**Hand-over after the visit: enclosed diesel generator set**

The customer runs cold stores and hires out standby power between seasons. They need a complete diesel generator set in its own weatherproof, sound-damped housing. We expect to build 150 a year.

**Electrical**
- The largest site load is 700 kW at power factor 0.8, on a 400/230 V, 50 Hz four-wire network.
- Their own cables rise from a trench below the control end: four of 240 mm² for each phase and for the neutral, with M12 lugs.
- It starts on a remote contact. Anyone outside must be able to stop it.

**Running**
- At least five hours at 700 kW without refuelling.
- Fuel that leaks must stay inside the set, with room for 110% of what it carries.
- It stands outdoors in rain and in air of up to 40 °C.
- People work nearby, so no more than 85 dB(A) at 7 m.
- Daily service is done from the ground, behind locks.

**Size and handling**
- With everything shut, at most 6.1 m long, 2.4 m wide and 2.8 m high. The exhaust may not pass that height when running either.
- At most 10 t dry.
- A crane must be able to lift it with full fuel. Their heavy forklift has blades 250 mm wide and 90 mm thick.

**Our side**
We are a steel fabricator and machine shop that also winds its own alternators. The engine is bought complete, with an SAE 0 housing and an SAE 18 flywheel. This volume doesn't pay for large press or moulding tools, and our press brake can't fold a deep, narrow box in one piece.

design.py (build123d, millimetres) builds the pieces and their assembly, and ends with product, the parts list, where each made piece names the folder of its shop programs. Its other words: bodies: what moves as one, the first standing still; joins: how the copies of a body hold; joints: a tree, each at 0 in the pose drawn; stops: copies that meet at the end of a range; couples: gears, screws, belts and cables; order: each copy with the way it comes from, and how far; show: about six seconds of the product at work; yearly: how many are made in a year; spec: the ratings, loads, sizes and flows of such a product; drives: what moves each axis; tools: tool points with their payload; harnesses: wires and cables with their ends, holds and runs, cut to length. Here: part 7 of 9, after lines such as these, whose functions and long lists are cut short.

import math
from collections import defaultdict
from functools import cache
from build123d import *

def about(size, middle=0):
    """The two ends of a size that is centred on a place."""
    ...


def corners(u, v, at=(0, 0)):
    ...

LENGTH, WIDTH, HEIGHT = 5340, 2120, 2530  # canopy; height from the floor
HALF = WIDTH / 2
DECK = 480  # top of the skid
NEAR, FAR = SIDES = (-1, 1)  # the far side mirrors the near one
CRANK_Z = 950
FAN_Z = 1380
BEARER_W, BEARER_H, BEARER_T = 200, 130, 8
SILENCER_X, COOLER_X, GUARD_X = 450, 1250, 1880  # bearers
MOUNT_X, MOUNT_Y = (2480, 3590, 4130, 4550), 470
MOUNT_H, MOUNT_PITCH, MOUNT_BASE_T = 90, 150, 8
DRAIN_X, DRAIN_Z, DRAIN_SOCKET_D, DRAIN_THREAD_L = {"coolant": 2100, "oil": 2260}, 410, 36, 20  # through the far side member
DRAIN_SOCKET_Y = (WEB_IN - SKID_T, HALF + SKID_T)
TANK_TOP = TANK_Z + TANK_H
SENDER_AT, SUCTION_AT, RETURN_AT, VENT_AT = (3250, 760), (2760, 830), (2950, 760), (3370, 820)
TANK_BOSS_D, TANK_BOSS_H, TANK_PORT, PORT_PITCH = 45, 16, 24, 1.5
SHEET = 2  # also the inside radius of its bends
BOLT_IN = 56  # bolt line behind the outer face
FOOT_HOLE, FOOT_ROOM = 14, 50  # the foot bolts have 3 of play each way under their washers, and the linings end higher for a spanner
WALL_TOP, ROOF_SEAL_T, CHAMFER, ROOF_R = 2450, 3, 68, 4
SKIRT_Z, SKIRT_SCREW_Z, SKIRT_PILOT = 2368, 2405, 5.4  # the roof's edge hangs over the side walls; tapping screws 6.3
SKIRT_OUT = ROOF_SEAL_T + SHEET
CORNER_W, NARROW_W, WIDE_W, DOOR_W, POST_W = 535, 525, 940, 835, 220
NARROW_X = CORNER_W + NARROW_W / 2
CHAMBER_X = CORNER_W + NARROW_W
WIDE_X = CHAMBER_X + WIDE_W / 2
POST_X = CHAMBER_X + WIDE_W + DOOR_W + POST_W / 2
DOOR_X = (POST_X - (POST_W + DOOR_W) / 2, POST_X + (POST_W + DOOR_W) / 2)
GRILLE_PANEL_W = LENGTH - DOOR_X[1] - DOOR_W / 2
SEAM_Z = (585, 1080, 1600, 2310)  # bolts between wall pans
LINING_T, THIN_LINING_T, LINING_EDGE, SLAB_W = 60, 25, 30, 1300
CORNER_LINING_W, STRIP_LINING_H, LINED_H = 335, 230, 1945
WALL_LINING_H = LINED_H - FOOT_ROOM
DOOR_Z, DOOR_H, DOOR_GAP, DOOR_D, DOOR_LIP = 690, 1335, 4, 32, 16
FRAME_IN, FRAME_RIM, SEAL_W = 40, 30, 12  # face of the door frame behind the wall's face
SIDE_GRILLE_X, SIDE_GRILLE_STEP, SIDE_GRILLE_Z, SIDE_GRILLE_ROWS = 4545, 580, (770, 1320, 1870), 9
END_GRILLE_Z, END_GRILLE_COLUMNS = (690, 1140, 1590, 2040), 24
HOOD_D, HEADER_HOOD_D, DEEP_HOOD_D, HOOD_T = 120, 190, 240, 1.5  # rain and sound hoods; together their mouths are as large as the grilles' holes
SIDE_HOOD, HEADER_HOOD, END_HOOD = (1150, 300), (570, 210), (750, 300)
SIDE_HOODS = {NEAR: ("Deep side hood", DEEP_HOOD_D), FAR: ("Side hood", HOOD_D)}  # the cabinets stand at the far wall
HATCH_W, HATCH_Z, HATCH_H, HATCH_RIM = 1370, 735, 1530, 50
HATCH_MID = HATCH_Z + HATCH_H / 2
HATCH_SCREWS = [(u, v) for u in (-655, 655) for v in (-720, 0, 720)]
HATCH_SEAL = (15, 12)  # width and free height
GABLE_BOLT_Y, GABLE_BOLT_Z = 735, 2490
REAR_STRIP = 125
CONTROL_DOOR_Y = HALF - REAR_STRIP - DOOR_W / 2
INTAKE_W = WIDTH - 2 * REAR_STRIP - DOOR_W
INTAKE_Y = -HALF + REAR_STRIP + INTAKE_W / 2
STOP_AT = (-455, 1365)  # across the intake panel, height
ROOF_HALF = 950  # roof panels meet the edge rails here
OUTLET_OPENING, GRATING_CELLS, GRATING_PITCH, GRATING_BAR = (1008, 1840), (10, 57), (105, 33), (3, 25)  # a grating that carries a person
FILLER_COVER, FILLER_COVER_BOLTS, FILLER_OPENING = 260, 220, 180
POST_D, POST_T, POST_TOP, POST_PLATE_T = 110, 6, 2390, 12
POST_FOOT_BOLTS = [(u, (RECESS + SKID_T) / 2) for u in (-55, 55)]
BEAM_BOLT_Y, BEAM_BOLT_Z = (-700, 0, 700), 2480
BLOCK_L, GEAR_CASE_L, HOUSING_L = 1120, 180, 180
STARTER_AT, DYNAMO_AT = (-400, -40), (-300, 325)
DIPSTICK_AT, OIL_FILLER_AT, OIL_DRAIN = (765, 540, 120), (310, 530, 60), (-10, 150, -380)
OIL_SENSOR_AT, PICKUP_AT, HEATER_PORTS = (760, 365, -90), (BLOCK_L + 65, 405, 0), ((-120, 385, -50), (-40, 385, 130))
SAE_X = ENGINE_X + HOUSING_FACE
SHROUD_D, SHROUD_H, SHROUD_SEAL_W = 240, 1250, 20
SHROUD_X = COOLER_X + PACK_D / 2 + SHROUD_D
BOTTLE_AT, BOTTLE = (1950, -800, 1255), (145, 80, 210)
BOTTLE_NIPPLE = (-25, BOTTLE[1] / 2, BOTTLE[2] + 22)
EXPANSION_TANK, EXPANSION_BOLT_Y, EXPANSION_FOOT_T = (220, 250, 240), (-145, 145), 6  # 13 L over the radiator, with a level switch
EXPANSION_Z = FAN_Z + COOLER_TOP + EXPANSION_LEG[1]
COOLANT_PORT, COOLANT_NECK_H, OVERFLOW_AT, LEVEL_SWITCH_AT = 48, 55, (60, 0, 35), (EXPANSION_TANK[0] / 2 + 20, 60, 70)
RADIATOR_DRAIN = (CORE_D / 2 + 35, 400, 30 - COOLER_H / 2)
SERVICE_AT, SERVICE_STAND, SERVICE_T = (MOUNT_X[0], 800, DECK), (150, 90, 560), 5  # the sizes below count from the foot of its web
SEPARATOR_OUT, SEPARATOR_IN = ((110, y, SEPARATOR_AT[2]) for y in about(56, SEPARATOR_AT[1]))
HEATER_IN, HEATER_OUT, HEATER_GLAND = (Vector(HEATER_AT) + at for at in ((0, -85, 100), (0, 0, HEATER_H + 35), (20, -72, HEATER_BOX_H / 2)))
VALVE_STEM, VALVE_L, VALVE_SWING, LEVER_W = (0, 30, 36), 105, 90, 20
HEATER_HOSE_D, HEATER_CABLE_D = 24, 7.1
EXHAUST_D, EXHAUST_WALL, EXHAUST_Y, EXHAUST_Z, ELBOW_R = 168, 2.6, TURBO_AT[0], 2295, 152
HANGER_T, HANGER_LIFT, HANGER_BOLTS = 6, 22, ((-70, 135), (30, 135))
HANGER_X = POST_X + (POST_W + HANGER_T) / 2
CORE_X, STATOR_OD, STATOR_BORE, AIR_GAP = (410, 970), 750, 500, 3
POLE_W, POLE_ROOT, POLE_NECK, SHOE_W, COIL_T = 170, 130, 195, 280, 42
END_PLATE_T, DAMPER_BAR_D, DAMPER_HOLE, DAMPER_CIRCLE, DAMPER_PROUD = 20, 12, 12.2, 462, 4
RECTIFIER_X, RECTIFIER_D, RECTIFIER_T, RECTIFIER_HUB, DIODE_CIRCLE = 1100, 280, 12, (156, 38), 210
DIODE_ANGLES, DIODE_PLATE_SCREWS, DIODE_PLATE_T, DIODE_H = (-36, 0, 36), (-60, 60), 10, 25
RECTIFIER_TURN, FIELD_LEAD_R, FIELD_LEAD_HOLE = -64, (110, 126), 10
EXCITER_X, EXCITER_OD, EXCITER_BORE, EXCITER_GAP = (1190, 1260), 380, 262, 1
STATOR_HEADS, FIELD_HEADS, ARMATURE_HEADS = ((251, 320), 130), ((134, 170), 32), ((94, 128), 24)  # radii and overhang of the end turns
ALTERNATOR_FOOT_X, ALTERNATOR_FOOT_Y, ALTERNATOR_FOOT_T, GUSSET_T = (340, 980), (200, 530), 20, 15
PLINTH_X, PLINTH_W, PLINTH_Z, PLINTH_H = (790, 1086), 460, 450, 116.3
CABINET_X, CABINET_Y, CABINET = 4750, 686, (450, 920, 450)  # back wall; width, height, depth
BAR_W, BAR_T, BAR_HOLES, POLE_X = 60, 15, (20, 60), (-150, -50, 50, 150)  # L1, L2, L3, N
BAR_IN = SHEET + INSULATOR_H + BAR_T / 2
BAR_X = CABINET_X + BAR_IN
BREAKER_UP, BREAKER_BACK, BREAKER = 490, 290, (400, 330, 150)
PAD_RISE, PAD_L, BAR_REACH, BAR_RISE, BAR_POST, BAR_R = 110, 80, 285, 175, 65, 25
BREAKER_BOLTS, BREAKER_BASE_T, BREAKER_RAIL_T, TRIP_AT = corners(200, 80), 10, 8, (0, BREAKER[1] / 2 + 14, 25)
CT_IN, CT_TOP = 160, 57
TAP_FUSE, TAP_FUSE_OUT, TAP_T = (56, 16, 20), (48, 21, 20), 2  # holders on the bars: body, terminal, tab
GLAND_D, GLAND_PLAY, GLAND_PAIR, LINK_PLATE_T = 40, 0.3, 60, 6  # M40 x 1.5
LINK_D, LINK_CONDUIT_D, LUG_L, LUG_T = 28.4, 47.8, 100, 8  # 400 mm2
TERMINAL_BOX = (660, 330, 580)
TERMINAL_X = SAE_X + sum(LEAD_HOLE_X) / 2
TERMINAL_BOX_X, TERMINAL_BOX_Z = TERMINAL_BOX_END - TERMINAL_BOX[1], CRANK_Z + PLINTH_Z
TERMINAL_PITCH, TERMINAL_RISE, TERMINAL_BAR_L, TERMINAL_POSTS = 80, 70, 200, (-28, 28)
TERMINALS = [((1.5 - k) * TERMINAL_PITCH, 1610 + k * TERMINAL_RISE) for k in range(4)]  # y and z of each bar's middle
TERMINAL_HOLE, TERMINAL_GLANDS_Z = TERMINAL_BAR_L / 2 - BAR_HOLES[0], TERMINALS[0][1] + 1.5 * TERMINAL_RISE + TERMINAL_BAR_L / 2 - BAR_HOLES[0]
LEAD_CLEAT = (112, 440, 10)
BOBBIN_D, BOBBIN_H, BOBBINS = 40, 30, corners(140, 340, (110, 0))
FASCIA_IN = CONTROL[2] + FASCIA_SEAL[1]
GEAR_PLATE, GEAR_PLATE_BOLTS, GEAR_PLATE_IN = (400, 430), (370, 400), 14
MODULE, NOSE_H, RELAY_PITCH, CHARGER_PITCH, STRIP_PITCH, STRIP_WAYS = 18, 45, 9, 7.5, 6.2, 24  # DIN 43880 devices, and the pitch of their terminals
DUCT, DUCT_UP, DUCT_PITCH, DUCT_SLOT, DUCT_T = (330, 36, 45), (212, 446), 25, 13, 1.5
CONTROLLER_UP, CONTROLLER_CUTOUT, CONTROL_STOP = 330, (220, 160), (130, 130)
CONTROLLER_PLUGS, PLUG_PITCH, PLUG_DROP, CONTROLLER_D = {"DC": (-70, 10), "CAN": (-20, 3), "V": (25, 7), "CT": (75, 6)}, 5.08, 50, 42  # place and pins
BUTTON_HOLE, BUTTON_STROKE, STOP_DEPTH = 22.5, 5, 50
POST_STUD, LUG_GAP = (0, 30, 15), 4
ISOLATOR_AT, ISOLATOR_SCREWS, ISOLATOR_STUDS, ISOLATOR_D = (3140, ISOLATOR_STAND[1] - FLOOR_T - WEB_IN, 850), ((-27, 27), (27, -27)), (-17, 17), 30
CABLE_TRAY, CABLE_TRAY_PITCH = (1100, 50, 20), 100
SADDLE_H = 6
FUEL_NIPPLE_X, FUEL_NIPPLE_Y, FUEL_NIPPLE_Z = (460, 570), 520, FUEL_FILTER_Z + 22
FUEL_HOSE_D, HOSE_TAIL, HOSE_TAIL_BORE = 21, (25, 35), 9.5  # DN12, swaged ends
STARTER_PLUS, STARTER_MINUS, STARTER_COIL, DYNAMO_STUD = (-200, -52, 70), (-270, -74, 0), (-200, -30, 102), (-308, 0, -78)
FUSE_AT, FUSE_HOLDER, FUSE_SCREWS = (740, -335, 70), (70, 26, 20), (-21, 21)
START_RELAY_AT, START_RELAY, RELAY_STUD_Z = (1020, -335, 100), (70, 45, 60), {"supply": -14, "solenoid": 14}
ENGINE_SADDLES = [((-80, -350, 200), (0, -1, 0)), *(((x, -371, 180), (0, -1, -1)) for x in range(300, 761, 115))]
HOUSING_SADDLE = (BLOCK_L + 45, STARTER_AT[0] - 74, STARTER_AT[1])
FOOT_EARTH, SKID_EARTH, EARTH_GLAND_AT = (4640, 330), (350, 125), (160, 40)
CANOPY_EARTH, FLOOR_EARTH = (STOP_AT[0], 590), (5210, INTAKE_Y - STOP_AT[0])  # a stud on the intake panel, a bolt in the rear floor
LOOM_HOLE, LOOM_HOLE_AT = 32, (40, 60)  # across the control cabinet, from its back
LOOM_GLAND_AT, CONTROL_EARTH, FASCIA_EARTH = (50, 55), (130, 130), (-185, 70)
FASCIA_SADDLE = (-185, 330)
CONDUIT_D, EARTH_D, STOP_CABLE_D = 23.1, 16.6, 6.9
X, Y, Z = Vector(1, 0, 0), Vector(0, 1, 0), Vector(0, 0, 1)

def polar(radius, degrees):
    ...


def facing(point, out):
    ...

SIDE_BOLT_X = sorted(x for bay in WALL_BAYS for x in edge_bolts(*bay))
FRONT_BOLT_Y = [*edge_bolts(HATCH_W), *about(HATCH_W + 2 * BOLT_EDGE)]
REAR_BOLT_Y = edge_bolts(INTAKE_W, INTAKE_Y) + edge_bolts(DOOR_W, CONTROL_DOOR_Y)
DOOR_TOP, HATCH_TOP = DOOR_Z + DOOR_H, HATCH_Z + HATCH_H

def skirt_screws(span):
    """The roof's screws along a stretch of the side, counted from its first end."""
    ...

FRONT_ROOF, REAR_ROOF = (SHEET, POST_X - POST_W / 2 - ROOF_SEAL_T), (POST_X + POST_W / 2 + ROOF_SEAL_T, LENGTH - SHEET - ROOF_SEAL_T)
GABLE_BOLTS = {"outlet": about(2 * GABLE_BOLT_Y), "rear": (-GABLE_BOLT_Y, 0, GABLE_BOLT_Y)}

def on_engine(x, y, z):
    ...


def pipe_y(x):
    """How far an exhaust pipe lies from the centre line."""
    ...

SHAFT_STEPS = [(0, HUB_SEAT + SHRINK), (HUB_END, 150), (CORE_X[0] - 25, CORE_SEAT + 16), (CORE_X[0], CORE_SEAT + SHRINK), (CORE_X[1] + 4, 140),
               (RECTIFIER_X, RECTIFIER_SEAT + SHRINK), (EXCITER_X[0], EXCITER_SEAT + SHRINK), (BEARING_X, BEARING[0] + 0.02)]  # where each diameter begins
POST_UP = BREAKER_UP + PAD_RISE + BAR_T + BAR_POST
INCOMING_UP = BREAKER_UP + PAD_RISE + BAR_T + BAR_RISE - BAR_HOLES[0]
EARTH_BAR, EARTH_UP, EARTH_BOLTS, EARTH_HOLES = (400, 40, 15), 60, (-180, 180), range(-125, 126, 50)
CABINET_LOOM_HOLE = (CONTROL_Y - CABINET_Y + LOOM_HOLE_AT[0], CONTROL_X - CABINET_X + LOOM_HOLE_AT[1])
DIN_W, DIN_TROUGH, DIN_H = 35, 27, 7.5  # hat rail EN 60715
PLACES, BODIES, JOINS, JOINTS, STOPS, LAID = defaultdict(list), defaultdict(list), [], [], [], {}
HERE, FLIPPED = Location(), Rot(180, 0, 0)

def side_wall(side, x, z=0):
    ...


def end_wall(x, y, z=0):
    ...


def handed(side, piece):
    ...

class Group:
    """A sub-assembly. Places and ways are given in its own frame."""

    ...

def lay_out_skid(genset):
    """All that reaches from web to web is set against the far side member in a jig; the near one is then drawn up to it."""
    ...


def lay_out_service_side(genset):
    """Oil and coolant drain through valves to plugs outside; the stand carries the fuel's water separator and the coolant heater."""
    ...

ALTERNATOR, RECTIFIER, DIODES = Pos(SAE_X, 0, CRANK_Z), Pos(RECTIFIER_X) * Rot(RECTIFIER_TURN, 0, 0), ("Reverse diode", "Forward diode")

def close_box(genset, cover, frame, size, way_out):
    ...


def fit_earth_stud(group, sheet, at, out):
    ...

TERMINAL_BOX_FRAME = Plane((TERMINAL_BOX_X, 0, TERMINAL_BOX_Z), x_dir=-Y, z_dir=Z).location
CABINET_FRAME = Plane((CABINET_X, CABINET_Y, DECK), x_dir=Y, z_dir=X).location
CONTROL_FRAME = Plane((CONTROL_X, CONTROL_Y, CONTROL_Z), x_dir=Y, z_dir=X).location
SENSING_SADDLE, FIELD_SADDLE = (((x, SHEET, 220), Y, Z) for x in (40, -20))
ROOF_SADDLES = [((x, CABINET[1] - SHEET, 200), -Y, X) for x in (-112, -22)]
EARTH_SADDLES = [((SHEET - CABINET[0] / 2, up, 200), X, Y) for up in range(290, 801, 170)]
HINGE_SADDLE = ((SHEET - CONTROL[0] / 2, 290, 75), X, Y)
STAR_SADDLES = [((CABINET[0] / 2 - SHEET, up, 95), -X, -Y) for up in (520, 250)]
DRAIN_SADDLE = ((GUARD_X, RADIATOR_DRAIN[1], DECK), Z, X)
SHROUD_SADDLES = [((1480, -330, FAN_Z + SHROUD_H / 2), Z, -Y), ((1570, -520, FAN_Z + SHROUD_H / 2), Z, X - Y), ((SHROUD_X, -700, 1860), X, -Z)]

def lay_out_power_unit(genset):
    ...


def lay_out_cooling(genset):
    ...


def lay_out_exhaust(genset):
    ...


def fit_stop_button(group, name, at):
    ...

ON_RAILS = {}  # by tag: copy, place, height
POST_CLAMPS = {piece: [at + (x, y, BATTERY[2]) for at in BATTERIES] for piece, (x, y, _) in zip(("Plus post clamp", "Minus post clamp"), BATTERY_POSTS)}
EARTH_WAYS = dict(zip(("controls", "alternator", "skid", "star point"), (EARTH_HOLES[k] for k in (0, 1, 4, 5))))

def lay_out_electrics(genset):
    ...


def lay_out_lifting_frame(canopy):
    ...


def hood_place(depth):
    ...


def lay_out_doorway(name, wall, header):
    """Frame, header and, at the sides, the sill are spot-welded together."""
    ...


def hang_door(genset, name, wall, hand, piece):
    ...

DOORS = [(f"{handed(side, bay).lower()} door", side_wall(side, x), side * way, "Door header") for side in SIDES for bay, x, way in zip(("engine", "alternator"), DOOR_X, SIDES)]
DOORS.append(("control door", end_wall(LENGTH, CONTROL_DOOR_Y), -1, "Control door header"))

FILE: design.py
def lay_out_walls(canopy):
    for name, wall, _, header in DOORS:
        canopy.fit(lay_out_doorway(name, wall, header), -Plane(wall).z_dir, 200)
    for side in SIDES:
        canopy.put(handed(side, "wide panel"), side_wall(side, WIDE_X, DECK), side * Y, 100)
        canopy.put("Narrow panel", side_wall(side, NARROW_X, DECK), side * Y, 100)
        canopy.put(handed(side, "front corner"), Pos(0, side * HALF, DECK), side * Y, 400)
        corner = Group(handed(side, "grille wall").lower())
        sheet = corner.put(handed(side, "grille corner"), Pos(LENGTH, side * HALF, DECK) * Rot(0, 0, 180))
        hood, depth = SIDE_HOODS[side]
        corner.put(hood, [side_wall(side, SIDE_GRILLE_X, z) * hood_place(depth) for z in SIDE_GRILLE_Z], -side * Y, 150, sheet)
        canopy.fit(corner, side * Y, 300)
    intake = Group("intake wall", end_wall(LENGTH, INTAKE_Y))
    sheet = intake.put("Intake panel", Pos(0, DECK))
    intake.put("End hood", [Pos(0, z) * hood_place(DEEP_HOOD_D) for z in END_GRILLE_Z], Z, 100, sheet)
    fit_earth_stud(intake, sheet, (*CANOPY_EARTH, SHEET), Z)
    fit_stop_button(intake, "outside stop", Pos(*STOP_AT) * FLIPPED)
    canopy.fit(intake, X, 300)
    front = Group("hatch wall", end_wall(0, 0))
    frame = front.put("Hatch frame", Pos(0, HATCH_MID, FRAME_IN))
    front.put("Hatch sill", Pos(0, DECK), -Y, 30, frame)
    front.put("Hatch header", Pos(0, HATCH_TOP), Y, 30, frame)
    front.put("Clinch nut", [Pos(u, HATCH_MID + v, FRAME_IN + SHEET) for u, v in HATCH_SCREWS], Z, 40, frame, "press")
    front.put("Hatch seal", Pos(0, HATCH_MID, FRAME_IN - HATCH_SEAL[1]), -Z, 60, frame, "glue")
    canopy.fit(front, -X, 150)
    seams = (CORNER_W, CHAMBER_X, DOOR_X[0] - DOOR_W / 2, DOOR_X[1] + DOOR_W / 2)
    for side in SIDES:
        line, inward = side * (HALF - BOLT_IN), [-side * Y * 200]
        canopy.bolt("Bolt M8x16", [(x + SHEET, line, z) for x in seams for z in SEAM_Z], X, 2 * SHEET, inward)
        for way in SIDES:
            canopy.bolt("Bolt M8x16", [(POST_X + way * (POST_W / 2 + SHEET), line, z) for z in SEAM_Z], way * X, then=inward)
    for x, seams, inward in ((BOLT_IN, about(HATCH_W), X), (LENGTH - BOLT_IN, (*about(INTAKE_W, INTAKE_Y), HALF - REAR_STRIP), -X)):
        canopy.bolt("Bolt M8x16", [(x, y + SHEET, z) for y in seams for z in SEAM_Z], Y, 2 * SHEET, [inward * 60])


def line_walls(canopy):
    def glue(piece, wall, to, depth=SHEET):
        canopy.put(piece, wall * Pos(0, 0, depth), Plane(wall).z_dir, DEEP_HOOD_D + 10, [to], "glue")

    for hood, kind, size in (("Deep side hood", "Side", SIDE_HOOD), ("Side hood", "Side", SIDE_HOOD), ("End hood", "End", END_HOOD), ("Header hood", "Header", HEADER_HOOD)):
        for n, at in enumerate(PLACES[hood], 1):  # facing the grilles; they go in at the open top
            canopy.put(f"{kind} hood lining", at * Pos(0, 0, HOOD_T), [Z * size[1], -Plane(at).z_dir * 170], to=[f"{hood}-{n}"], by="glue")
    middle, raised = DECK + LINED_H / 2, DECK + FOOT_ROOM + WALL_LINING_H / 2
    for k, side in enumerate(SIDES):
        glue("Narrow lining", side_wall(side, CORNER_W - NARROW_W / 2, raised), handed(side, "front corner-1"))
        glue("Corner lining", end_wall(0, side * (HATCH_W + CORNER_LINING_W) / 2, raised), handed(side, "front corner-1"))
        glue("Narrow lining", side_wall(side, NARROW_X, raised), f"Narrow panel-{k + 1}")
        glue("Wide lining", side_wall(side, WIDE_X, raised), handed(side, "wide panel-1"))
        glue("Grille wall lining", side_wall(side, SIDE_GRILLE_X, middle), handed(side, "grille corner-1"))
    glue("Intake lining", end_wall(LENGTH, INTAKE_Y, middle), "Intake panel-1")
    glue("Header lining", end_wall(LENGTH, CONTROL_DOOR_Y, (DOOR_TOP + WALL_TOP) / 2), "Control door header-1")
    for n, at in enumerate(PLACES["Header hood"], 1):
        glue("Header hood lining", at * Rot(0, 180, 0), f"Header hood-{n}", 0)
    for n, (_, wall, _, _) in enumerate(DOORS[:-1], 1):
        glue("Sill lining", wall * Pos(0, (DECK + FOOT_ROOM + DOOR_Z) / 2), f"Door sill-{n}")
    glue("Strip lining", end_wall(0, 0, (DECK + FOOT_ROOM + HATCH_Z) / 2), "Hatch sill-1")
    glue("Strip lining", end_wall(0, 0, HATCH_TOP + STRIP_LINING_H / 2 - 15), "Hatch header-1")


def lay_out_roof(canopy):
    turned_round, linings = Rot(0, 0, 180), []
    front = [("Roof outlet panel", Pos(SHEET), None), ("Roof filler panel", Pos(CHAMBER_X), ("Roof filler lining", WIDE_W)),
             ("Roof middle panel", Pos(FRONT_ROOF[1]) * turned_round, ("Roof middle lining", DOOR_W))]
    rear = [("Roof middle panel", Pos(REAR_ROOF[0]), ("Roof middle lining", DOOR_W)), ("Roof rear panel", Pos(REAR_ROOF[1]) * turned_round, ("Roof rear lining", GRILLE_PANEL_W))]
    for end, span, panels in (("front", FRONT_ROOF, front), ("rear", REAR_ROOF, rear)):
        roof = Group(f"{end} roof")
        rail = roof.put(f"Near {end} roof rail", Pos(span[0], -HALF, SKIRT_Z))
        sheets = [roof.put(piece, Pos(0, 0, HEIGHT) * at, Z, 100, rail)[0] for piece, at, _ in panels]
        rails = rail + roof.put(f"Far {end} roof rail", Pos(span[0], HALF, SKIRT_Z), Y, 50, sheets)
        JOINS.extend([a, b, "weld"] for a, b in zip(sheets, sheets[1:]))
        if end == "front":
            roof.put("Outlet grating", Pos(0, 0, HEIGHT - 2 * SHEET - GRATING_BAR[1]), -Z, 200, sheets[:1])
            roof.put("Beam roof seal", Pos(span[1], 0, HEIGHT), X, 20, sheets[-1:], "glue")
            spots = corners(FILLER_COVER_BOLTS, FILLER_COVER_BOLTS, (COOLER_X, 0))
            roof.put("Clinch nut", [facing((x, y, HEIGHT - SHEET), -Z) for x, y in spots], -Z, 200, sheets[1:2], "press")
            roof.put("Filler cover gasket", Pos(COOLER_X, 0, HEIGHT), Z, 20)
            roof.put("Filler cover", Pos(COOLER_X, 0, HEIGHT + ROOF_SEAL_T), Z, 20)
            roof.bolt("Screw M6x12", [(x, y, HEIGHT + ROOF_SEAL_T + SHEET) for x, y in spots], Z)
        else:
            roof.put("Beam roof seal", Pos(span[0] - ROOF_SEAL_T, 0, HEIGHT), -X, 20, sheets[:1], "glue")
            roof.put("Gable roof seal", Pos(span[1], 0, HEIGHT), X, 20, sheets[-1:], "glue")
        for sheet, (_, at, lining) in zip(sheets, panels):
            if lining:
                slabs = about(ROOF_HALF - LINING_EDGE + 1) if lining[1] > SLAB_W else [0]
                linings.append((lining[0], [at * Pos(lining[1] / 2, y, HEIGHT - SHEET - LINING_T) for y in slabs], sheet))
        for side, skirt in zip(SIDES, rails):
            roof.put(f"{end.title()} roof seal", Pos(span[0], side * (HALF + ROOF_SEAL_T / 2), SKIRT_SCREW_Z), [-side * Y * 20, -Z * 200], to=[skirt], by="glue")
        canopy.fit(roof, Z, 200)
        for side in SIDES:
            canopy.bolt("Tapping screw 6.3x16", [(span[0] + x, side * (HALF + SKIRT_OUT), SKIRT_SCREW_Z) for x in skirt_screws(span)], side * Y)
    for way, x, ys, grip in zip(SIDES, (0, LENGTH), GABLE_BOLTS.values(), (2 * SHEET, 2 * SHEET + ROOF_SEAL_T)):
        canopy.bolt("Bolt M8x12", [(POST_X + way * (POST_W / 2 + ROOF_SEAL_T + SHEET), y, BEAM_BOLT_Z) for y in BEAM_BOLT_Y], way * X)
        gable = [Vector(x, y, GABLE_BOLT_Z) for y in ys]
        canopy.bolt("Screw M8x16", gable, way * X)
        for at in gable:
            canopy.put("Nut M8", facing(at - way * X * grip, -way * X), [-way * X * 30, -Z * 10, -Y * at.Y / 6, -way * X * 220])
    for piece, at, sheet in linings:
        canopy.put(piece, at, -Z, 200, [sheet], "glue")


def lay_out_canopy(genset):
    """It is built beside the set and lowered over it; the foot bolts go in through the doorways, the hatch and the lowest step."""
    canopy, line = Group("canopy"), HALF - BOLT_IN
    for stage in (lay_out_lifting_frame, lay_out_walls, line_walls, lay_out_roof):
        stage(canopy)
    genset.fit(canopy, Z, HEIGHT - DECK + 50)

    def foot_bolt(x, y, *then):
        genset.bolt("Sems bolt M8x16", [(x, y, DECK + SHEET)], Z, then=then)

    for side in SIDES:
        for u, v in POST_FOOT_BOLTS:
            genset.bolt("Bolt M20x35", [(POST_X + u, side * (HALF - v), DECK + POST_PLATE_T)], Z, then=[Z * 23, side * Y * 120])
        for u, v in HANGER_BOLTS:
            genset.bolt("Bolt M8x16", [(HANGER_X + HANGER_T / 2, side * (pipe_y(HANGER_X) + u), EXHAUST_Z + v)], X, then=[X * 300, side * Y * 500, -Z * 600])
        for x in SIDE_BOLT_X:
            way_out = [X * (200 - x), Z * 320, -side * Y * 500] if x < COOLER_X else [X * (DOOR_X[x > POST_X] - x), Z * 320]
            foot_bolt(x, side * line, -side * Y * 36, *way_out)
    for y in FRONT_BOLT_Y:
        foot_bolt(BOLT_IN, y, X * 36, Z * 320, -Y * y)
    for y in REAR_BOLT_Y:
        foot_bolt(LENGTH - BOLT_IN, y, -X * 36, Y * (CONTROL_DOOR_Y - y), Z * 320)
    genset.wire("canopy")


def lay_out_hatch(genset):
    hatch = Group("hatch", end_wall(0, 0, HATCH_MID))
    sheet = hatch.put("Hatch")
    hatch.put("Hatch spacer", [Pos(u, v, SHEET) for u, v in HATCH_SCREWS], Z, 50, sheet)
    hatch.put("Hatch lining", Pos(0, 0, SHEET), Z, 50, sheet, "glue")
    genset.fit(hatch, -X, 150)
    genset.put("Hatch washer", [facing((0, u, HATCH_MID + v), -X) for u, v in HATCH_SCREWS], -X, 70)
    genset.bolt("Screw M6x50", [(-SHEET, u, HATCH_MID + v) for u, v in HATCH_SCREWS], -X)


def lay_out():
    genset = Group("generator set")
    lay_out_skid(genset)
    lay_out_service_side(genset)
    lay_out_power_unit(genset)
    lay_out_cooling(genset)
    lay_out_exhaust(genset)
    lay_out_electrics(genset)
    lay_out_canopy(genset)
    close_box(genset, "Breaker cover", CABINET_FRAME, CABINET, [Z * 62, -X * 20, Y * 40, Z * 300])  # through the control doorway
    lay_out_hatch(genset)
    for name, wall, hand, _ in DOORS:
        hang_door(genset, name, wall, hand, "Control door" if name == "control door" else "Left door" if hand > 0 else "Right door")
    return genset.steps


ORDER = lay_out()


# ================================================================ wiring and hoses
# Supplies:
#   400 V, 1443 A   stator, terminal bars, links (2 x 400 mm2 a pole), breaker 1600 A, outgoing bars. The star point is earthed before the breaker
#   69 V, 4 A       the stator's auxiliary winding feeds the regulator (fuse 8 A), which gives the exciter field 29 V, 4.5 A; the diodes give the poles 55 A
#   400 V           sensing through fuses on the bars (6 A, 120 kA), for the controller also through Q1 (2 A)
#   5 A             three current transformers 1600/5 A; each S2 is earthed at X1, whose slides short them before the controller is unplugged
#   24 V            two strings of two batteries with the isolator in their minus line, starter, start relay; from there fuse 20 A and Q3 (10 A) to the controller, the engine and the relays
#   230 V, 10 A     the site's supply, on X1.21 to 23, feeds the charger G1 through Q2 (10 A) and the coolant heater through Q4 (10 A)
# The engine's control unit reads the speed, the oil pressure and the coolant's temperature and level, drives the fuel actuator, and reports to the controller by CAN.
# The start relay switches the starter's solenoid, which pulls in with about 100 A and holds with 15 A.
# K1 closes the start relay, K2 lets the engine run, K3 trips the breaker. The controller feeds K1 and K2 through both stop buttons. X2.19 and 20 take a remote start contact.
HARNESSES = []
POLES = {"L1": "brown", "L2": "black", "L3": "grey", "N": "blue"}
AMPS, FIELD_AMPS, EXCITER_AMPS, CHARGE_AMPS, HEATER_AMPS, SOLENOID_AMPS = 1443, 55, 4.5, 55, 8.7, 15
PHASES, PE = list(POLES.items())[:3], "green-yellow"
CT_NETS = [f"CT{k}-S{end}" for k in (1, 2, 3) for end in (1, 2)]
CT_WAYS = (5, 7, 9)  # where each S1 lands on X1


class Harness:
    """Places and ways are given in the frame."""

    def __init__(self, name, stage, frame=HERE):
        self.frame, self.ends, self.holds, self.runs, self.wires, self.cables = Plane(frame), {}, {}, [], [], []
        self.lengths = iter(FREE_LENGTHS.get(name, ()))
        HARNESSES.append({"name": name, "after": LAID[stage], "ends": self.ends, "holds": self.holds, "runs": self.runs, "wires": self.wires, "cables": self.cables})

    def at(self, point):
        return [round(v, 2) for v in self.frame.from_local_coords(Vector(point))]

    def way(self, way):
        return [round(v, 4) for v in self.frame.from_local_coords(Vector(way).normalized()) - self.frame.origin]

    def end(self, name, on, by, at, out, row=None, **more):
        self.ends[name] = {"on": on, "by": by, "at": self.at(at), "out": self.way(out), **({"row": self.way(row)} if row else {}), **more}
        return name

    def hold(self, name, at, along, **by):
        self.holds[name] = {"at": self.at(at), "along": self.way(along), **by}
        return name

    def saddle(self, name, saddle, d):
        """Ties a bundle of that diameter to a saddle."""
        at, out, along = map(Vector, saddle)
        return self.hold(name, at + out * (SADDLE_H + d / 2), along, tie=copy_at("Tie saddle", self.at(at)))

    def gland(self, name, piece, at, out, grip=14):
        return self.hold(name, Vector(at) + out * grip, out, by=copy_at(piece, self.at(at)))

    def run(self, *via, **more):
        path = [via[0]]
        for last, stop in zip(via, via[1:]):
            path += [next(self.lengths, 0)] if isinstance(last, str) else []
            path.append(stop if isinstance(stop, str) else self.at(stop))
        self.runs.append({"via": path, **more})

    def wire(self, net, size, amps, *pins):
        """One wire from pin to pin, or a chain of them."""
        self.wires += [[net, a, b, size, amps] for a, b in zip(pins, pins[1:])]

    def single(self, net, size, amps, *via, **more):
        self.run(*via, **more)
        self.wire(net, size, amps, f"{via[0]}.1", f"{via[-1]}.1")


def copy_at(piece, point):
    """The copy of a piece that sits nearest a point."""
    return f"{piece}-{1 + min(range(len(PLACES[piece])), key=lambda k: (PLACES[piece][k].position - Vector(point)).length)}"

def lug_end(cable, name, hole, side, along):
    lug = copy_at("Power lug", Vector(hole) + X * side * BAR_T / 2)
    bar = copy_at("Terminal bar" if hole[0] == TERMINAL_X else "Breaker bar", Vector(hole) - Z * (-TERMINAL_HOLE if along == -Z else TERMINAL_HOLE))
    return cable.end(name, bar, "ring M12", Vector(hole) + X * side * GLAND_PAIR / 2 + along * LUG_L, along, drawn=lug, fitted_in_place=True, mm2=400, amps=900)


def wire_power():
    for (net, colour), (y, z), pole in zip(POLES.items(), TERMINALS, POLE_X):
        for side, tag in zip(SIDES, "ab"):
            size, shift, top = f"400 mm2 silicone {colour}", side * GLAND_PAIR / 2, z + TERMINAL_HOLE
            lead = Harness(f"Stator lead {net}{tag}", "stator")
            head = (TERMINAL_X + 5 + side * 22, y, CRANK_Z + math.sqrt(STATOR_HEADS[0][1] ** 2 - y ** 2))
            lead.single(net, size, AMPS / 2, lead.end("winding", "Stator winding-1", "lead", head, Z),
                        lead.hold("cleat", (TERMINAL_X + shift, y, TERMINAL_BOX_Z + SHEET + LEAD_CLEAT[2] / 2), Z, by="tape", on="Lead cleat-1"), lug_end(lead, "bar", (TERMINAL_X, y, z - TERMINAL_HOLE), side, -Z))
            link = Harness(f"Link {net}{tag}", "power")
            glands = (link.gland("box", "Conduit fitting", (TERMINAL_X + shift, TERMINAL_BOX[0] / 2 + LINK_PLATE_T, top), Y, 26),
                      link.gland("cabinet", "Conduit fitting", (BAR_X + shift, CABINET_Y + pole, DECK + CABINET[1] + LINK_PLATE_T), Z, 26))
            link.run(lug_end(link, "bar", (TERMINAL_X, y, top), side, Y), glands[0])
            link.run(*glands, cover="conduit 36")
            link.run(glands[1], lug_end(link, "breaker", (BAR_X, CABINET_Y + pole, DECK + INCOMING_UP), side, Z))
            link.wire(net, size, AMPS / 2, "bar.1", "breaker.1")


def on_stud(harness, name, piece, thread, at, out, up):
    return harness.end(name, copy_at(piece, harness.at(at)), f"ring M{thread}", at, out, up)


def on_earth_stud(harness, name, at, out, up):
    return on_stud(harness, name, "Earth stud", 6, at, out, up)


def on_earth_bar(harness, way):
    return on_stud(harness, "earth", "Bolt M10x12", 10, (EARTH_WAYS[way], EARTH_UP, SHEET + EARTH_BAR[2]), Y, Z)


def on_incoming_bar(harness, name, k, out):
    return on_stud(harness, name, "Bolt M10x30", 10, (POLE_X[k], POST_UP, BAR_IN + BAR_T / 2), out, Z)


def on_sensing_fuse(harness, name, k):
    holder = Plane(harness.frame.location.inverse() * PLACES["Sensing fuse"][k - 1])
    return harness.end(name, f"Sensing fuse-{k}", "ferrule", holder.from_local_coords(TAP_FUSE_OUT), holder.z_dir, holder.x_dir)


def wire_earths():
    star = Harness("Star point link", "power", CABINET_FRAME)
    star.single("N>PE", f"120 mm2 flex {PE}", 0, on_incoming_bar(star, "neutral", 3, X - Y / 2), *(star.saddle(f"t{k}", saddle, EARTH_D) for k, saddle in enumerate(STAR_SADDLES)),
                on_earth_bar(star, "star point"))
    bond = Harness("Alternator earth", "power", CABINET_FRAME)
    foot = (FOOT_EARTH[1] - CABINET_Y, MOUNT_H + ALTERNATOR_FOOT_T, FOOT_EARTH[0] - CABINET_X)
    bond.single("PE", f"120 mm2 flex {PE}", 0, on_stud(bond, "foot", "Bolt M10x20", 10, foot, Z, Y), bond.gland("gland", "Earth gland", (-CABINET[0] / 2, *EARTH_GLAND_AT), -X),
                on_earth_bar(bond, "alternator"))
    skid = Harness("Skid earth", "power", CABINET_FRAME)
    skid.single("PE", f"50 mm2 flex {PE}", 0, on_earth_bar(skid, "skid"), (150, 130, 80), (208, 50, 170), on_stud(skid, "floor", "Bolt M10x16", 10, (SKID_EARTH[1], SHEET, SKID_EARTH[0]), X, Y))
    canopy = Harness("Canopy earth", "canopy")
    canopy.single("PE", f"16 mm2 flex {PE}", 0, on_stud(canopy, "floor", "Bolt M10x16", 10, (*FLOOR_EARTH, DECK), X, Z),
                  on_earth_stud(canopy, "wall", (LENGTH - SHEET, FLOOR_EARTH[1], CANOPY_EARTH[1]), -Z, -X))


SHAFT_AT_LINKS = [d for x, d in SHAFT_STEPS if x < RECTIFIER_X][-1]


def wire_rotor():
    face, coil_end = RECTIFIER_T + DIODE_PLATE_T, CORE_X[1] + END_PLATE_T + COIL_T
    for side, diode in zip(SIDES, DIODES):
        for k, (phase, angle) in enumerate(zip("UVW", DIODE_ANGLES), 1):
            lead, spot = Harness(f"{diode} lead {phase}", "rotor", ALTERNATOR * RECTIFIER), polar(side * DIODE_CIRCLE / 2, angle)
            lead.single(phase, "4 mm2 silicone white", 32, lead.end("winding", "Exciter rotor winding-1", "lead", (EXCITER_X[0] - ARMATURE_HEADS[1] - RECTIFIER_X, *spot), -X),
                        lead.end("diode", f"{diode}-{k}", "solder", (face + DIODE_H, *spot), X))

    def tail(k, end):
        return Vector(0, 50 if end == "start" else -50, POLE_ROOT + 15).rotate(Axis.X, 90 * k - RECTIFIER_TURN)

    def on_coil(harness, k, end):
        return harness.end(f"{end} {k + 1}", f"Field coil-{k + 1}", "weld", tail(k, end) + X * (coil_end - RECTIFIER_X), X)

    for k, end in enumerate(("finish", "start", "finish")):  # like ends are joined, so that north and south poles alternate
        link = Harness(f"Pole link {k + 1}", "rotor", ALTERNATOR * RECTIFIER)
        out = (tail(k, end) + tail(k + 1, end)).normalized()
        lashed = link.hold("lashed", out * (SHAFT_AT_LINKS / 2 + 3.5) - X * (20 if end == "start" else 40), X.cross(out), by="tape", on="Rotor shaft-1")
        link.single(f"POLE{k + 1}", "10 mm2 silicone white", FIELD_AMPS, on_coil(link, k, end), lashed, on_coil(link, k + 1, end))
    for k, (net, colour, side, coil, r) in enumerate(zip(("FIELD+", "FIELD-"), ("red", "black"), (1, -1), (3, 0), FIELD_LEAD_R), 1):
        lead, (y, z) = Harness(f"Pole lead {k}", "rotor", ALTERNATOR * RECTIFIER), polar(DIODE_CIRCLE / 2, DIODE_PLATE_SCREWS[1])
        lead.single(net, f"10 mm2 silicone {colour}", FIELD_AMPS, lead.end("plate", f"Diode plate-{k}", "ring M6", (face, side * y, z), (0, -side * y, r - z), X),
                    lead.hold("disc", (RECTIFIER_T / 2, 0, r), X, by="glue", on="Rectifier disc-1"), on_coil(lead, coil, "start"))


def wire_regulator():
    def on_board(harness, ref):
        harness.ends[ref] = {"board": "Regulator board-1", "ref": ref}
        return ref

    field = Harness("Excitation leads", "stator", TERMINAL_BOX_FRAME)
    head, bars, crown = SAE_X + EXCITER_X[0] - FIELD_HEADS[1] - TERMINAL_BOX_X, TERMINAL_X - TERMINAL_BOX_X, STATOR_HEADS[0][1] - PLINTH_Z
    field.run(field.end("field", "Exciter field winding-1", "lead", (0, head, FIELD_HEADS[0][1] - 8 - PLINTH_Z), -Y, X, pitch=4), (0, head - 34, crown - 90), (0, head - 38, crown + 8),
              field.hold("laced", (0, bars + 60, crown + 3.5), Y, by="tape", on="Stator winding-1"), field.hold("joined", (0, bars, crown + 70), Z), (0, bars, 0), (0, bars, 45), (0, bars - 90, 80),
              field.saddle("t1", FIELD_SADDLE, 8), field.hold("fork", (FIELD_SADDLE[0][0], 16, 265), Z), cover="white sleeve")
    field.run(field.end("auxiliary", "Stator winding-1", "lead", (0, bars - 10, crown), Z, X, pitch=4), "joined")
    for ref, end, nets, colours in (("J1", "auxiliary", ("AUX1", "AUX2"), ("yellow", "white")), ("J2", "field", ("F+", "F-"), ("red", "black"))):
        field.run("fork", on_board(field, ref))
        for pin, (net, colour) in enumerate(zip(nets, colours), 1):
            field.wire(net, f"1.5 mm2 silicone {colour}", EXCITER_AMPS, f"{ref}.{pin}", f"{end}.{pin}")
    sensing = Harness("Sensing leads", "stator", TERMINAL_BOX_FRAME)
    sensing.run(on_board(sensing, "J3"), sensing.saddle("t1", SENSING_SADDLE, 8), sensing.hold("fork", (20, 110, 200), Y + Z), cover="white sleeve")
    for pin, ((y, z), (net, colour)) in enumerate(zip(TERMINALS, POLES.items()), 1):
        post = (-y, bars - BAR_T / 2, z + TERMINAL_POSTS[1] - TERMINAL_BOX_Z)
        sensing.run("fork", on_stud(sensing, net, "Bolt M10x30", 10, post, -Y / 2 - Z, -Y) if net == "N" else on_sensing_fuse(sensing, net, pin))
        sensing.wire("COM>N" if net == "N" else net, f"1.5 mm2 silicone {colour}", 0.01, f"J3.{pin}", f"{net}.1")


def on_starter(harness, name, by, at, out, row):
    return harness.end(name, "Starter-1", by, on_engine(BLOCK_L, *STARTER_AT) + at, out, row)


def on_fuse(harness, way):
    return harness.end("fuse", "Fuse holder-1", "ferrule", on_engine(*FUSE_AT) + (way * FUSE_HOLDER[0] / 2, -FUSE_HOLDER[2] / 2, 0), way * X, Z)


def on_start_relay(harness, stud, out):
    return harness.end("relay", "Start relay-1", "ring M6", on_engine(*START_RELAY_AT) + (0, -START_RELAY[1], RELAY_STUD_Z[stud]), out, -Y)


def wire_batteries():
    def on_post(harness, name, piece, k, out):
        return harness.end(name, f"{piece}-{k}", "ring M10", POST_CLAMPS[piece][k - 1] + POST_STUD, out, Z)

    def on_isolator(harness, k, out):
        return harness.end("isolator", "Battery isolator-1", "ring M10", Vector(ISOLATOR_AT) + (0, ISOLATOR_D, ISOLATOR_STUDS[k]), out, Y)

    (plus, minus), red, black = POST_CLAMPS, "95 mm2 flex red", "95 mm2 flex black"
    for name, net, size, first, second in (("Inner series link", "MID1", black, (plus, 3, X), (minus, 1, -X)), ("Outer series link", "MID2", black, (plus, 4, X), (minus, 2, -X)),
                                           ("Plus link", "B+", red, (plus, 1, -X), (plus, 2, -X)), ("Minus link", "BAT-", black, (minus, 3, X), (minus, 4, X))):
        link = Harness(name, "batteries")
        link.single(net, size, CHARGE_AMPS / 2, on_post(link, "a", *first), on_post(link, "b", *second))
    feed = Harness("Isolator cable", "batteries")
    feed.single("BAT-", black, CHARGE_AMPS, on_post(feed, "battery", minus, 4, -X), on_isolator(feed, 0, -Z))
    start = Harness("Starter cable", "batteries")
    start.single("B+", red, CHARGE_AMPS, on_post(start, "battery", plus, 1, Y), (3850, -560, 830), start.hold("t1", on_engine(*HOUSING_SADDLE) - Y * (SADDLE_H + 7.5), X, tie="Flywheel housing-1"),
                on_starter(start, "starter", "ring M12", STARTER_PLUS, -Y - Z / 2, -X))
    back = Harness("Starter return", "batteries")
    back.single("0V", black, CHARGE_AMPS, on_isolator(back, 1, X), on_starter(back, "starter", "ring M12", STARTER_MINUS, -Z, -Y))
    charge = Harness("Charging lead", "engine")  # it returns through the engine
    ties = [charge.hold(f"t{k}", on_engine(*at) + Vector(out).normalized() * (SADDLE_H + 4.5), X, tie="Engine block-1") for k, (at, out) in enumerate(ENGINE_SADDLES)]
    charge.single("B+", "25 mm2 flex red", CHARGE_AMPS, charge.end("alternator", "Charging alternator-1", "ring M8", on_engine(0, *DYNAMO_AT) + DYNAMO_STUD, X - Y, -Z), *ties,
                  on_starter(charge, "starter", "ring M12", STARTER_PLUS, Z - Y, -X))
    supply = Harness("Start relay lead", "engine")
    supply.single("B+", "10 mm2 flex red", SOLENOID_AMPS + 10, on_starter(supply, "starter", "ring M12", STARTER_PLUS, Y + Z / 3, -X), on_start_relay(supply, "supply", -X - Z / 2))
    solenoid = Harness("Solenoid lead", "engine")
    solenoid.single("SOLENOID", "6 mm2 flex orange", SOLENOID_AMPS, on_start_relay(solenoid, "solenoid", Z / 2 - X), on_starter(solenoid, "coil", "ring M6", STARTER_COIL, Z, -X))
    fuse = Harness("Fuse lead", "engine")
    fuse.single("B+", "6 mm2 flex red", 10, on_start_relay(fuse, "supply", Z / 4 - X), on_fuse(fuse, 1))


HOSE_TAIL_Z = TANK_TOP + TANK_BOSS_H + 12 + HOSE_TAIL[1]


def lay_hose(name, kind, d, first, second, saddle=None):
    """Each end is (name, copy, place, way out)."""
    hose = Harness(name, "batteries")
    a, b = (hose.end(end, copy, "fitting", at, out) for end, copy, at, out in (first, second))
    hose.run(a, *([hose.saddle("t1", saddle, d)] if saddle else []), b)
    hose.cables.append({"kind": kind, "d": d, "from": a, "to": b})


def lay_hoses():
    stand, (feed, leak_off) = Vector(SERVICE_AT), (("engine", "Engine block-1", on_engine(x, FUEL_NIPPLE_Y, FUEL_NIPPLE_Z), Y) for x in FUEL_NIPPLE_X)
    fuel, oil, water = "black NBR fuel hose", "black NBR oil hose", "black EPDM coolant hose"
    lay_hose("Fuel suction hose", fuel, FUEL_HOSE_D, ("tank", "Suction tube-1", (*SUCTION_AT, HOSE_TAIL_Z), Z), ("separator", "Water separator-1", stand + SEPARATOR_IN, X))
    lay_hose("Fuel feed hose", fuel, FUEL_HOSE_D, ("separator", "Water separator-1", stand + SEPARATOR_OUT, X), feed)
    lay_hose("Fuel return hose", fuel, FUEL_HOSE_D, ("tank", "Return tube-1", (*RETURN_AT, HOSE_TAIL_Z), Z), leak_off)
    for name, at, out, port in zip(("Heater inlet hose", "Heater outlet hose"), (HEATER_IN, HEATER_OUT), (-Y, Z), HEATER_PORTS):
        lay_hose(name, water, HEATER_HOSE_D, ("heater", "Coolant heater-1", stand + at, out), ("engine", "Engine block-1", on_engine(*port), Y))
    valves = [("valve", f"Drain valve-{k}", (x, DRAIN_SOCKET_Y[0] - VALVE_L, DRAIN_Z), -Y) for k, x in enumerate(DRAIN_X.values(), 1)]
    lay_hose("Coolant drain hose", water, HEATER_HOSE_D, ("radiator", "Radiator-1", Vector(COOLER_X, 0, FAN_Z) + RADIATOR_DRAIN, X), valves[0], DRAIN_SADDLE)
    lay_hose("Oil drain hose", oil, HEATER_HOSE_D, ("sump", "Oil sump-1", on_engine(*OIL_DRAIN), -X), valves[1])
    hose = Harness("Overflow hose", "batteries")
    *top, side = (hose.saddle(f"t{k}", saddle, 15) for k, saddle in enumerate(SHROUD_SADDLES))
    hose.run(hose.end("filler", "Coolant filler-1", "fitting", Vector(COOLER_X, 0, EXPANSION_Z + EXPANSION_TANK[2]) + OVERFLOW_AT, X), (1420, -40, 2380), (1430, -110, 2150),
             *top, (SHROUD_X + 35, -605, FAN_Z + SHROUD_H / 2 + 15), side, hose.end("bottle", "Overflow bottle-1", "fitting", Vector(BOTTLE_AT) + BOTTLE_NIPPLE, -X))
    hose.cables.append({"kind": "white silicone coolant hose", "d": 15, "from": "filler", "to": "bottle"})


# Bridged on X1: 20 and 21 (N), and through the rail 15 to 17, 19, 23 and 24 (PE); on X2: 1 and 2 (BAT+), 3 to 6 (0V), 7 and 8 (+24V)
PANEL_WIRES = [
    *((net, f"1.5 mm2 {colour}", 0.1, f"X1.{k}", f"Q1.{2 * k}") for k, (net, colour) in enumerate(PHASES, 1)),
    *((f"V{k}", f"1 mm2 {colour}", 0.1, f"Q1.{2 * k - 1}", f"V.{2 * k - 1}") for k, (_, colour) in enumerate(PHASES, 1)),
    ("N", "1 mm2 blue", 0.1, "X1.4", "V.7"),
    *((net, "2.5 mm2 black", 4.5, f"X1.{4 + k}", f"CT.{k}") for k, net in enumerate(CT_NETS, 1)),
    *((f"CT{k}-S2>PE", f"2.5 mm2 {PE}", 0, f"X1.{way + 1}", f"X1.{14 + k}") for k, way in enumerate(CT_WAYS, 1)),
    ("SITE-L", "2.5 mm2 brown", HEATER_AMPS + 1, "X1.22", "Q4.2", "Q2.2"), ("HEATER-L", "2.5 mm2 brown", HEATER_AMPS, "Q4.1", "X1.18"),
    ("CHARGER-L", "1.5 mm2 brown", 1, "Q2.1", "G1.L"), ("SITE-N", "1.5 mm2 blue", 1, "X1.21", "G1.N"),
    ("PE", f"1.5 mm2 {PE}", 0, "X1.23", "G1.PE"), ("PE", f"2.5 mm2 {PE}", 0, "X1.24", "fascia.1"),
    ("BAT+", "4 mm2 red", 9, "X2.1", "Q3.2"), ("BAT+", "4 mm2 red", 5, "X2.2", "G1.P"), ("0V", "4 mm2 black", 5, "X2.3", "G1.M"),
    ("+24V", "1.5 mm2 red", 9, "Q3.1", "K3.11", "K2.11", "K1.11", "X2.7"), ("+24V", "1.5 mm2 red", 1, "X2.8", "stop.1", "DC.1"),
    ("0V", "1.5 mm2 black", 1, "X2.4", "DC.2"), ("0V", "1 mm2 black", 0.1, "X2.5", "K1.A2", "K2.A2", "K3.A2"), ("0V", "1.5 mm2 black", 0.5, "X2.6", "X1.12"),
    ("STOP1", "1.5 mm2 yellow", 0.1, "stop.2", "X2.17"), ("STOP2", "1.5 mm2 yellow", 0.1, "X2.18", "DC.3"),
    *((f"COIL{k}", "1 mm2 violet", 0.05, f"DC.{3 + k}", f"K{k}.A1") for k in (1, 2, 3)),
    ("CRANK", "1.5 mm2 orange", 0.5, "K1.14", "X2.10"), ("RUN", "1.5 mm2 orange", 0.1, "K2.14", "X2.9"), ("TRIP", "1.5 mm2 orange", 0.5, "K3.14", "X1.11"),
    ("LEVEL", "1 mm2 white", 0.02, "X2.11", "DC.7"), ("LEVEL-RETURN", "1 mm2 white", 0.02, "X2.12", "DC.8"),
    ("REMOTE", "1 mm2 white", 0.02, "X2.19", "DC.9"), ("REMOTE-RETURN", "1 mm2 white", 0.02, "X2.20", "DC.10"),
]
# the terminals on top of a device and under it, and their pitch
RAIL_PINS = {"Relay": ("11 14", "A1 A2", RELAY_PITCH), "Miniature breaker": ("1", "2", 0), "Sensing breaker": ("1 3 5", "2 4 6", MODULE), "Battery charger": ("L N PE", "P M", CHARGER_PITCH)}
STRIP_GROUP, TERMINAL_DEPTH = 4, 15
WIRE_IN = GEAR_PLATE_IN + SHEET + DIN_H + TERMINAL_DEPTH
CAN_CABLE = "2x0.5 screened twisted pair cable"


def on_rail(harness, terminal, strip_side):
    """Adds a terminal of a device on the rails to the end that it belongs to; a strip has one end for each four terminals."""
    tag, pin = terminal.split(".")
    if tag not in ON_RAILS:
        return terminal
    copy, middle, height = ON_RAILS[tag]
    if tag.startswith("X"):
        group = (int(pin) - 1) // STRIP_GROUP
        name, out, x = f"{tag}{'abcdef'[group]}", strip_side, (int(pin) - (STRIP_WAYS + 1) / 2) * STRIP_PITCH
        centre = ((group + 0.5) * STRIP_GROUP - STRIP_WAYS / 2) * STRIP_PITCH
    else:
        *rows, pitch = RAIL_PINS[copy.rpartition("-")[0]]
        row, out, side = next((row.split(), out, side) for row, out, side in zip(rows, (Y, -Y), ("top", "foot")) if pin in row.split())
        name, x, centre = f"{tag} {side}", (row.index(pin) - (len(row) - 1) / 2) * pitch, 0
    face = middle + out * height / 2 + Z * TERMINAL_DEPTH
    if name not in harness.ends:
        harness.end(name, copy, "ferrule", face + X * centre, out, X, pins={})
    harness.ends[name]["pins"][pin] = harness.at(face + X * x)
    return f"{name}.{pin}"


def connect(harness, wires, strip_side=-Y):
    for net, size, amps, *terminals in wires:
        harness.wire(net, size, amps, *(on_rail(harness, terminal, strip_side) for terminal in terminals))


def connect_can(harness, far, pins, strip_side):
    near = [on_rail(harness, f"X2.{pin}", strip_side).split(".") for pin in (13, 14)]
    cores = [[net, pin, far_pin, colour, 0.05] for net, (_, pin), far_pin, colour in zip(("CAN-H", "CAN-L"), near, pins, ("yellow", "green"))]
    harness.cables.append({"kind": CAN_CABLE, "d": 5.5, "from": near[0][0], "to": far, "cores": cores})


def comb(harness, name, up, reach, mouths=(), **more):
    """A trunk along x, with a branch to each terminal within reach; it returns the trunk's breakouts."""
    branches = defaultdict(list, {x: [] for x in mouths})
    for end, details in harness.ends.items():
        at = harness.frame.to_local_coords(Vector(details["at"]))
        if "pins" in details and abs(at.Y - up) < reach:
            branches[round(at.X / DUCT_PITCH) * DUCT_PITCH].append(end)
    first, second, *_ = sorted(branches)
    if mouths and len(branches[first]) == 1:
        branches[second] += branches.pop(first)
    breakouts = [harness.hold(f"{name}{k}", (x, up, WIRE_IN), X) for k, x in enumerate(sorted(branches))]
    harness.run(*breakouts, **more)
    for breakout, x in zip(breakouts, sorted(branches)):
        for end in branches[x]:
            harness.run(breakout, end)
    return breakouts


def wire_panel():
    panel, cover = Harness("Panel wiring", "gear plate", CONTROL_FRAME), FASCIA_IN
    connect(panel, PANEL_WIRES, Y)
    connect_can(panel, "CAN", "12", Y)
    mouth = DUCT[0] / 2 + 5
    lower = comb(panel, "lower", DUCT_UP[0], 90, (-mouth, mouth), **{"in": "Wiring duct-1"})
    upper = comb(panel, "upper", DUCT_UP[1], 90, (mouth,), **{"in": "Wiring duct-2"})
    panel.run(lower[-1], (mouth + 35, DUCT_UP[0] + 50, WIRE_IN + 20), (mouth + 35, DUCT_UP[1] - 50, WIRE_IN + 20), upper[-1], cover="ties")
    plugs_up, back = CONTROLLER_UP - PLUG_DROP, cover + SHEET - CONTROLLER_D
    tie, fork = panel.saddle("t1", ((*FASCIA_SADDLE, cover), -Z, Y), 20), panel.hold("fork", (FASCIA_SADDLE[0], 250, cover - 25), Y)
    trunk = [panel.hold(f"to {plug}", (x - 12, plugs_up - 55, back - 65), X) for plug, (x, _) in list(CONTROLLER_PLUGS.items())[:-1]]
    wall = panel.saddle("wall", HINGE_SADDLE, 20)  # the loop to the fascia is held on both sides of the hinge
    panel.run(lower[0], wall, (-200, 410, 140), tie, fork, *trunk, cover="spiral")
    for (plug, (x, pins)), breakout in zip(CONTROLLER_PLUGS.items(), trunk + trunk[-1:]):
        panel.run(breakout, panel.end(plug, "Controller-1", f"pluggable 5.08 {pins}", (x, plugs_up, back), -Z, X))
    panel.run(fork, panel.hold("to stop", (FASCIA_SADDLE[0], 190, cover - 60), Y), on_stop_button(panel, CONTROL_FRAME * Pos(-CONTROL_STOP[0], CONTROL_STOP[1], cover + SHEET)))
    panel.run("to stop", on_earth_stud(panel, "fascia", (*FASCIA_EARTH, cover), Y, -Z))


def on_stop_button(harness, face, **more):
    return harness.end("stop", copy_at("Stop button body", face.position), "ferrule", harness.frame.to_local_coords(face.position) - Z * STOP_DEPTH, -Z, X, pitch=8, **more)


def wire_switchgear():
    loom = Harness("Switchgear loom", "breaker", CONTROL_FRAME)
    connect(loom, [*((net, f"1.5 mm2 {colour}", 0.1, f"{net}.1", f"X1.{k}") for k, (net, colour) in enumerate(POLES.items(), 1)),
                   *((net, "2.5 mm2 black", 4.5, f"{net[:3]}.{net[-1]}", f"X1.{4 + k}") for k, net in enumerate(CT_NETS, 1)),
                   ("TRIP", "1.5 mm2 orange", 0.5, "trip.1", "X1.11"), ("0V", "1.5 mm2 black", 0.5, "trip.2", "X1.12"), ("PE", f"4 mm2 {PE}", 0, "earth.1", "stud.1", "X1.24")])
    fan = loom.hold("fan", (LOOM_HOLE_AT[0], 28, LOOM_HOLE_AT[1]), Y)
    for end in [*loom.ends, on_earth_stud(loom, "stud", (CONTROL_EARTH[0], SHEET, CONTROL_EARTH[1]), -X, Y)]:
        loom.run(fan, end)
        loom.ends[end]["after"] = LAID["controls"]
    loom.frame = Plane(CABINET_FRAME)
    ties = [loom.saddle(f"t{k}", saddle, d) for k, (saddle, d) in enumerate(zip(EARTH_SADDLES + ROOF_SADDLES, [4.2] * len(EARTH_SADDLES) + [9, 12]))]
    forks = [loom.hold(f"pole {k}", (x, CABINET[1] - 22, ROOF_SADDLES[0][0][2]), X) for k, x in enumerate((-160, -67, 23), 1)]
    hole_x, hole_in = CABINET_LOOM_HOLE
    loom.run(on_earth_bar(loom, "controls"), *ties[:-2], forks[0], ties[-2], forks[1], ties[-1], forks[2], (hole_x + 25, CABINET[1] - 60, hole_in - 50), (hole_x, CABINET[1] - 15, hole_in),
             (hole_x, CABINET[1] + BOBBIN_H, hole_in), fan, cover="ties")
    for k, (net, _) in enumerate(PHASES):
        loom.run(forks[k], (POLE_X[k] - TAP_FUSE_OUT[1], POST_UP + 75, 150), on_sensing_fuse(loom, net, 4 + k))
    loom.run(forks[2], (POLE_X[3], POST_UP + 60, 150), on_incoming_bar(loom, "N", 3, Y))
    for k, fork in enumerate(forks):
        loom.run(fork, loom.end(f"CT{k + 1}", f"Current transformer-{k + 1}", "ferrule", (POLE_X[k], BREAKER_UP + PAD_RISE + BAR_T + CT_TOP, CT_IN), Y, X, pitch=14))
    loom.run(forks[2], loom.end("trip", "Breaker-1", "ferrule", Vector(TRIP_AT) + (0, BREAKER_UP, BREAKER_BACK), Y, X, pitch=10))


def tie_to_tray(harness, name, middle, shift, last=5):
    """Holds at the slots of a lengthwise tray that lie between the bearers, from the rear forward."""
    slots = [Vector(middle) - X * k * CABLE_TRAY_PITCH for k in range(-5, last + 1)]
    return [harness.hold(f"{name} {k}", slot + shift, X, tie=copy_at("Cable tray", middle)) for k, slot in enumerate(slots) if min(abs(slot.X - x) for x in MOUNT_X) > BEARER_W / 2]
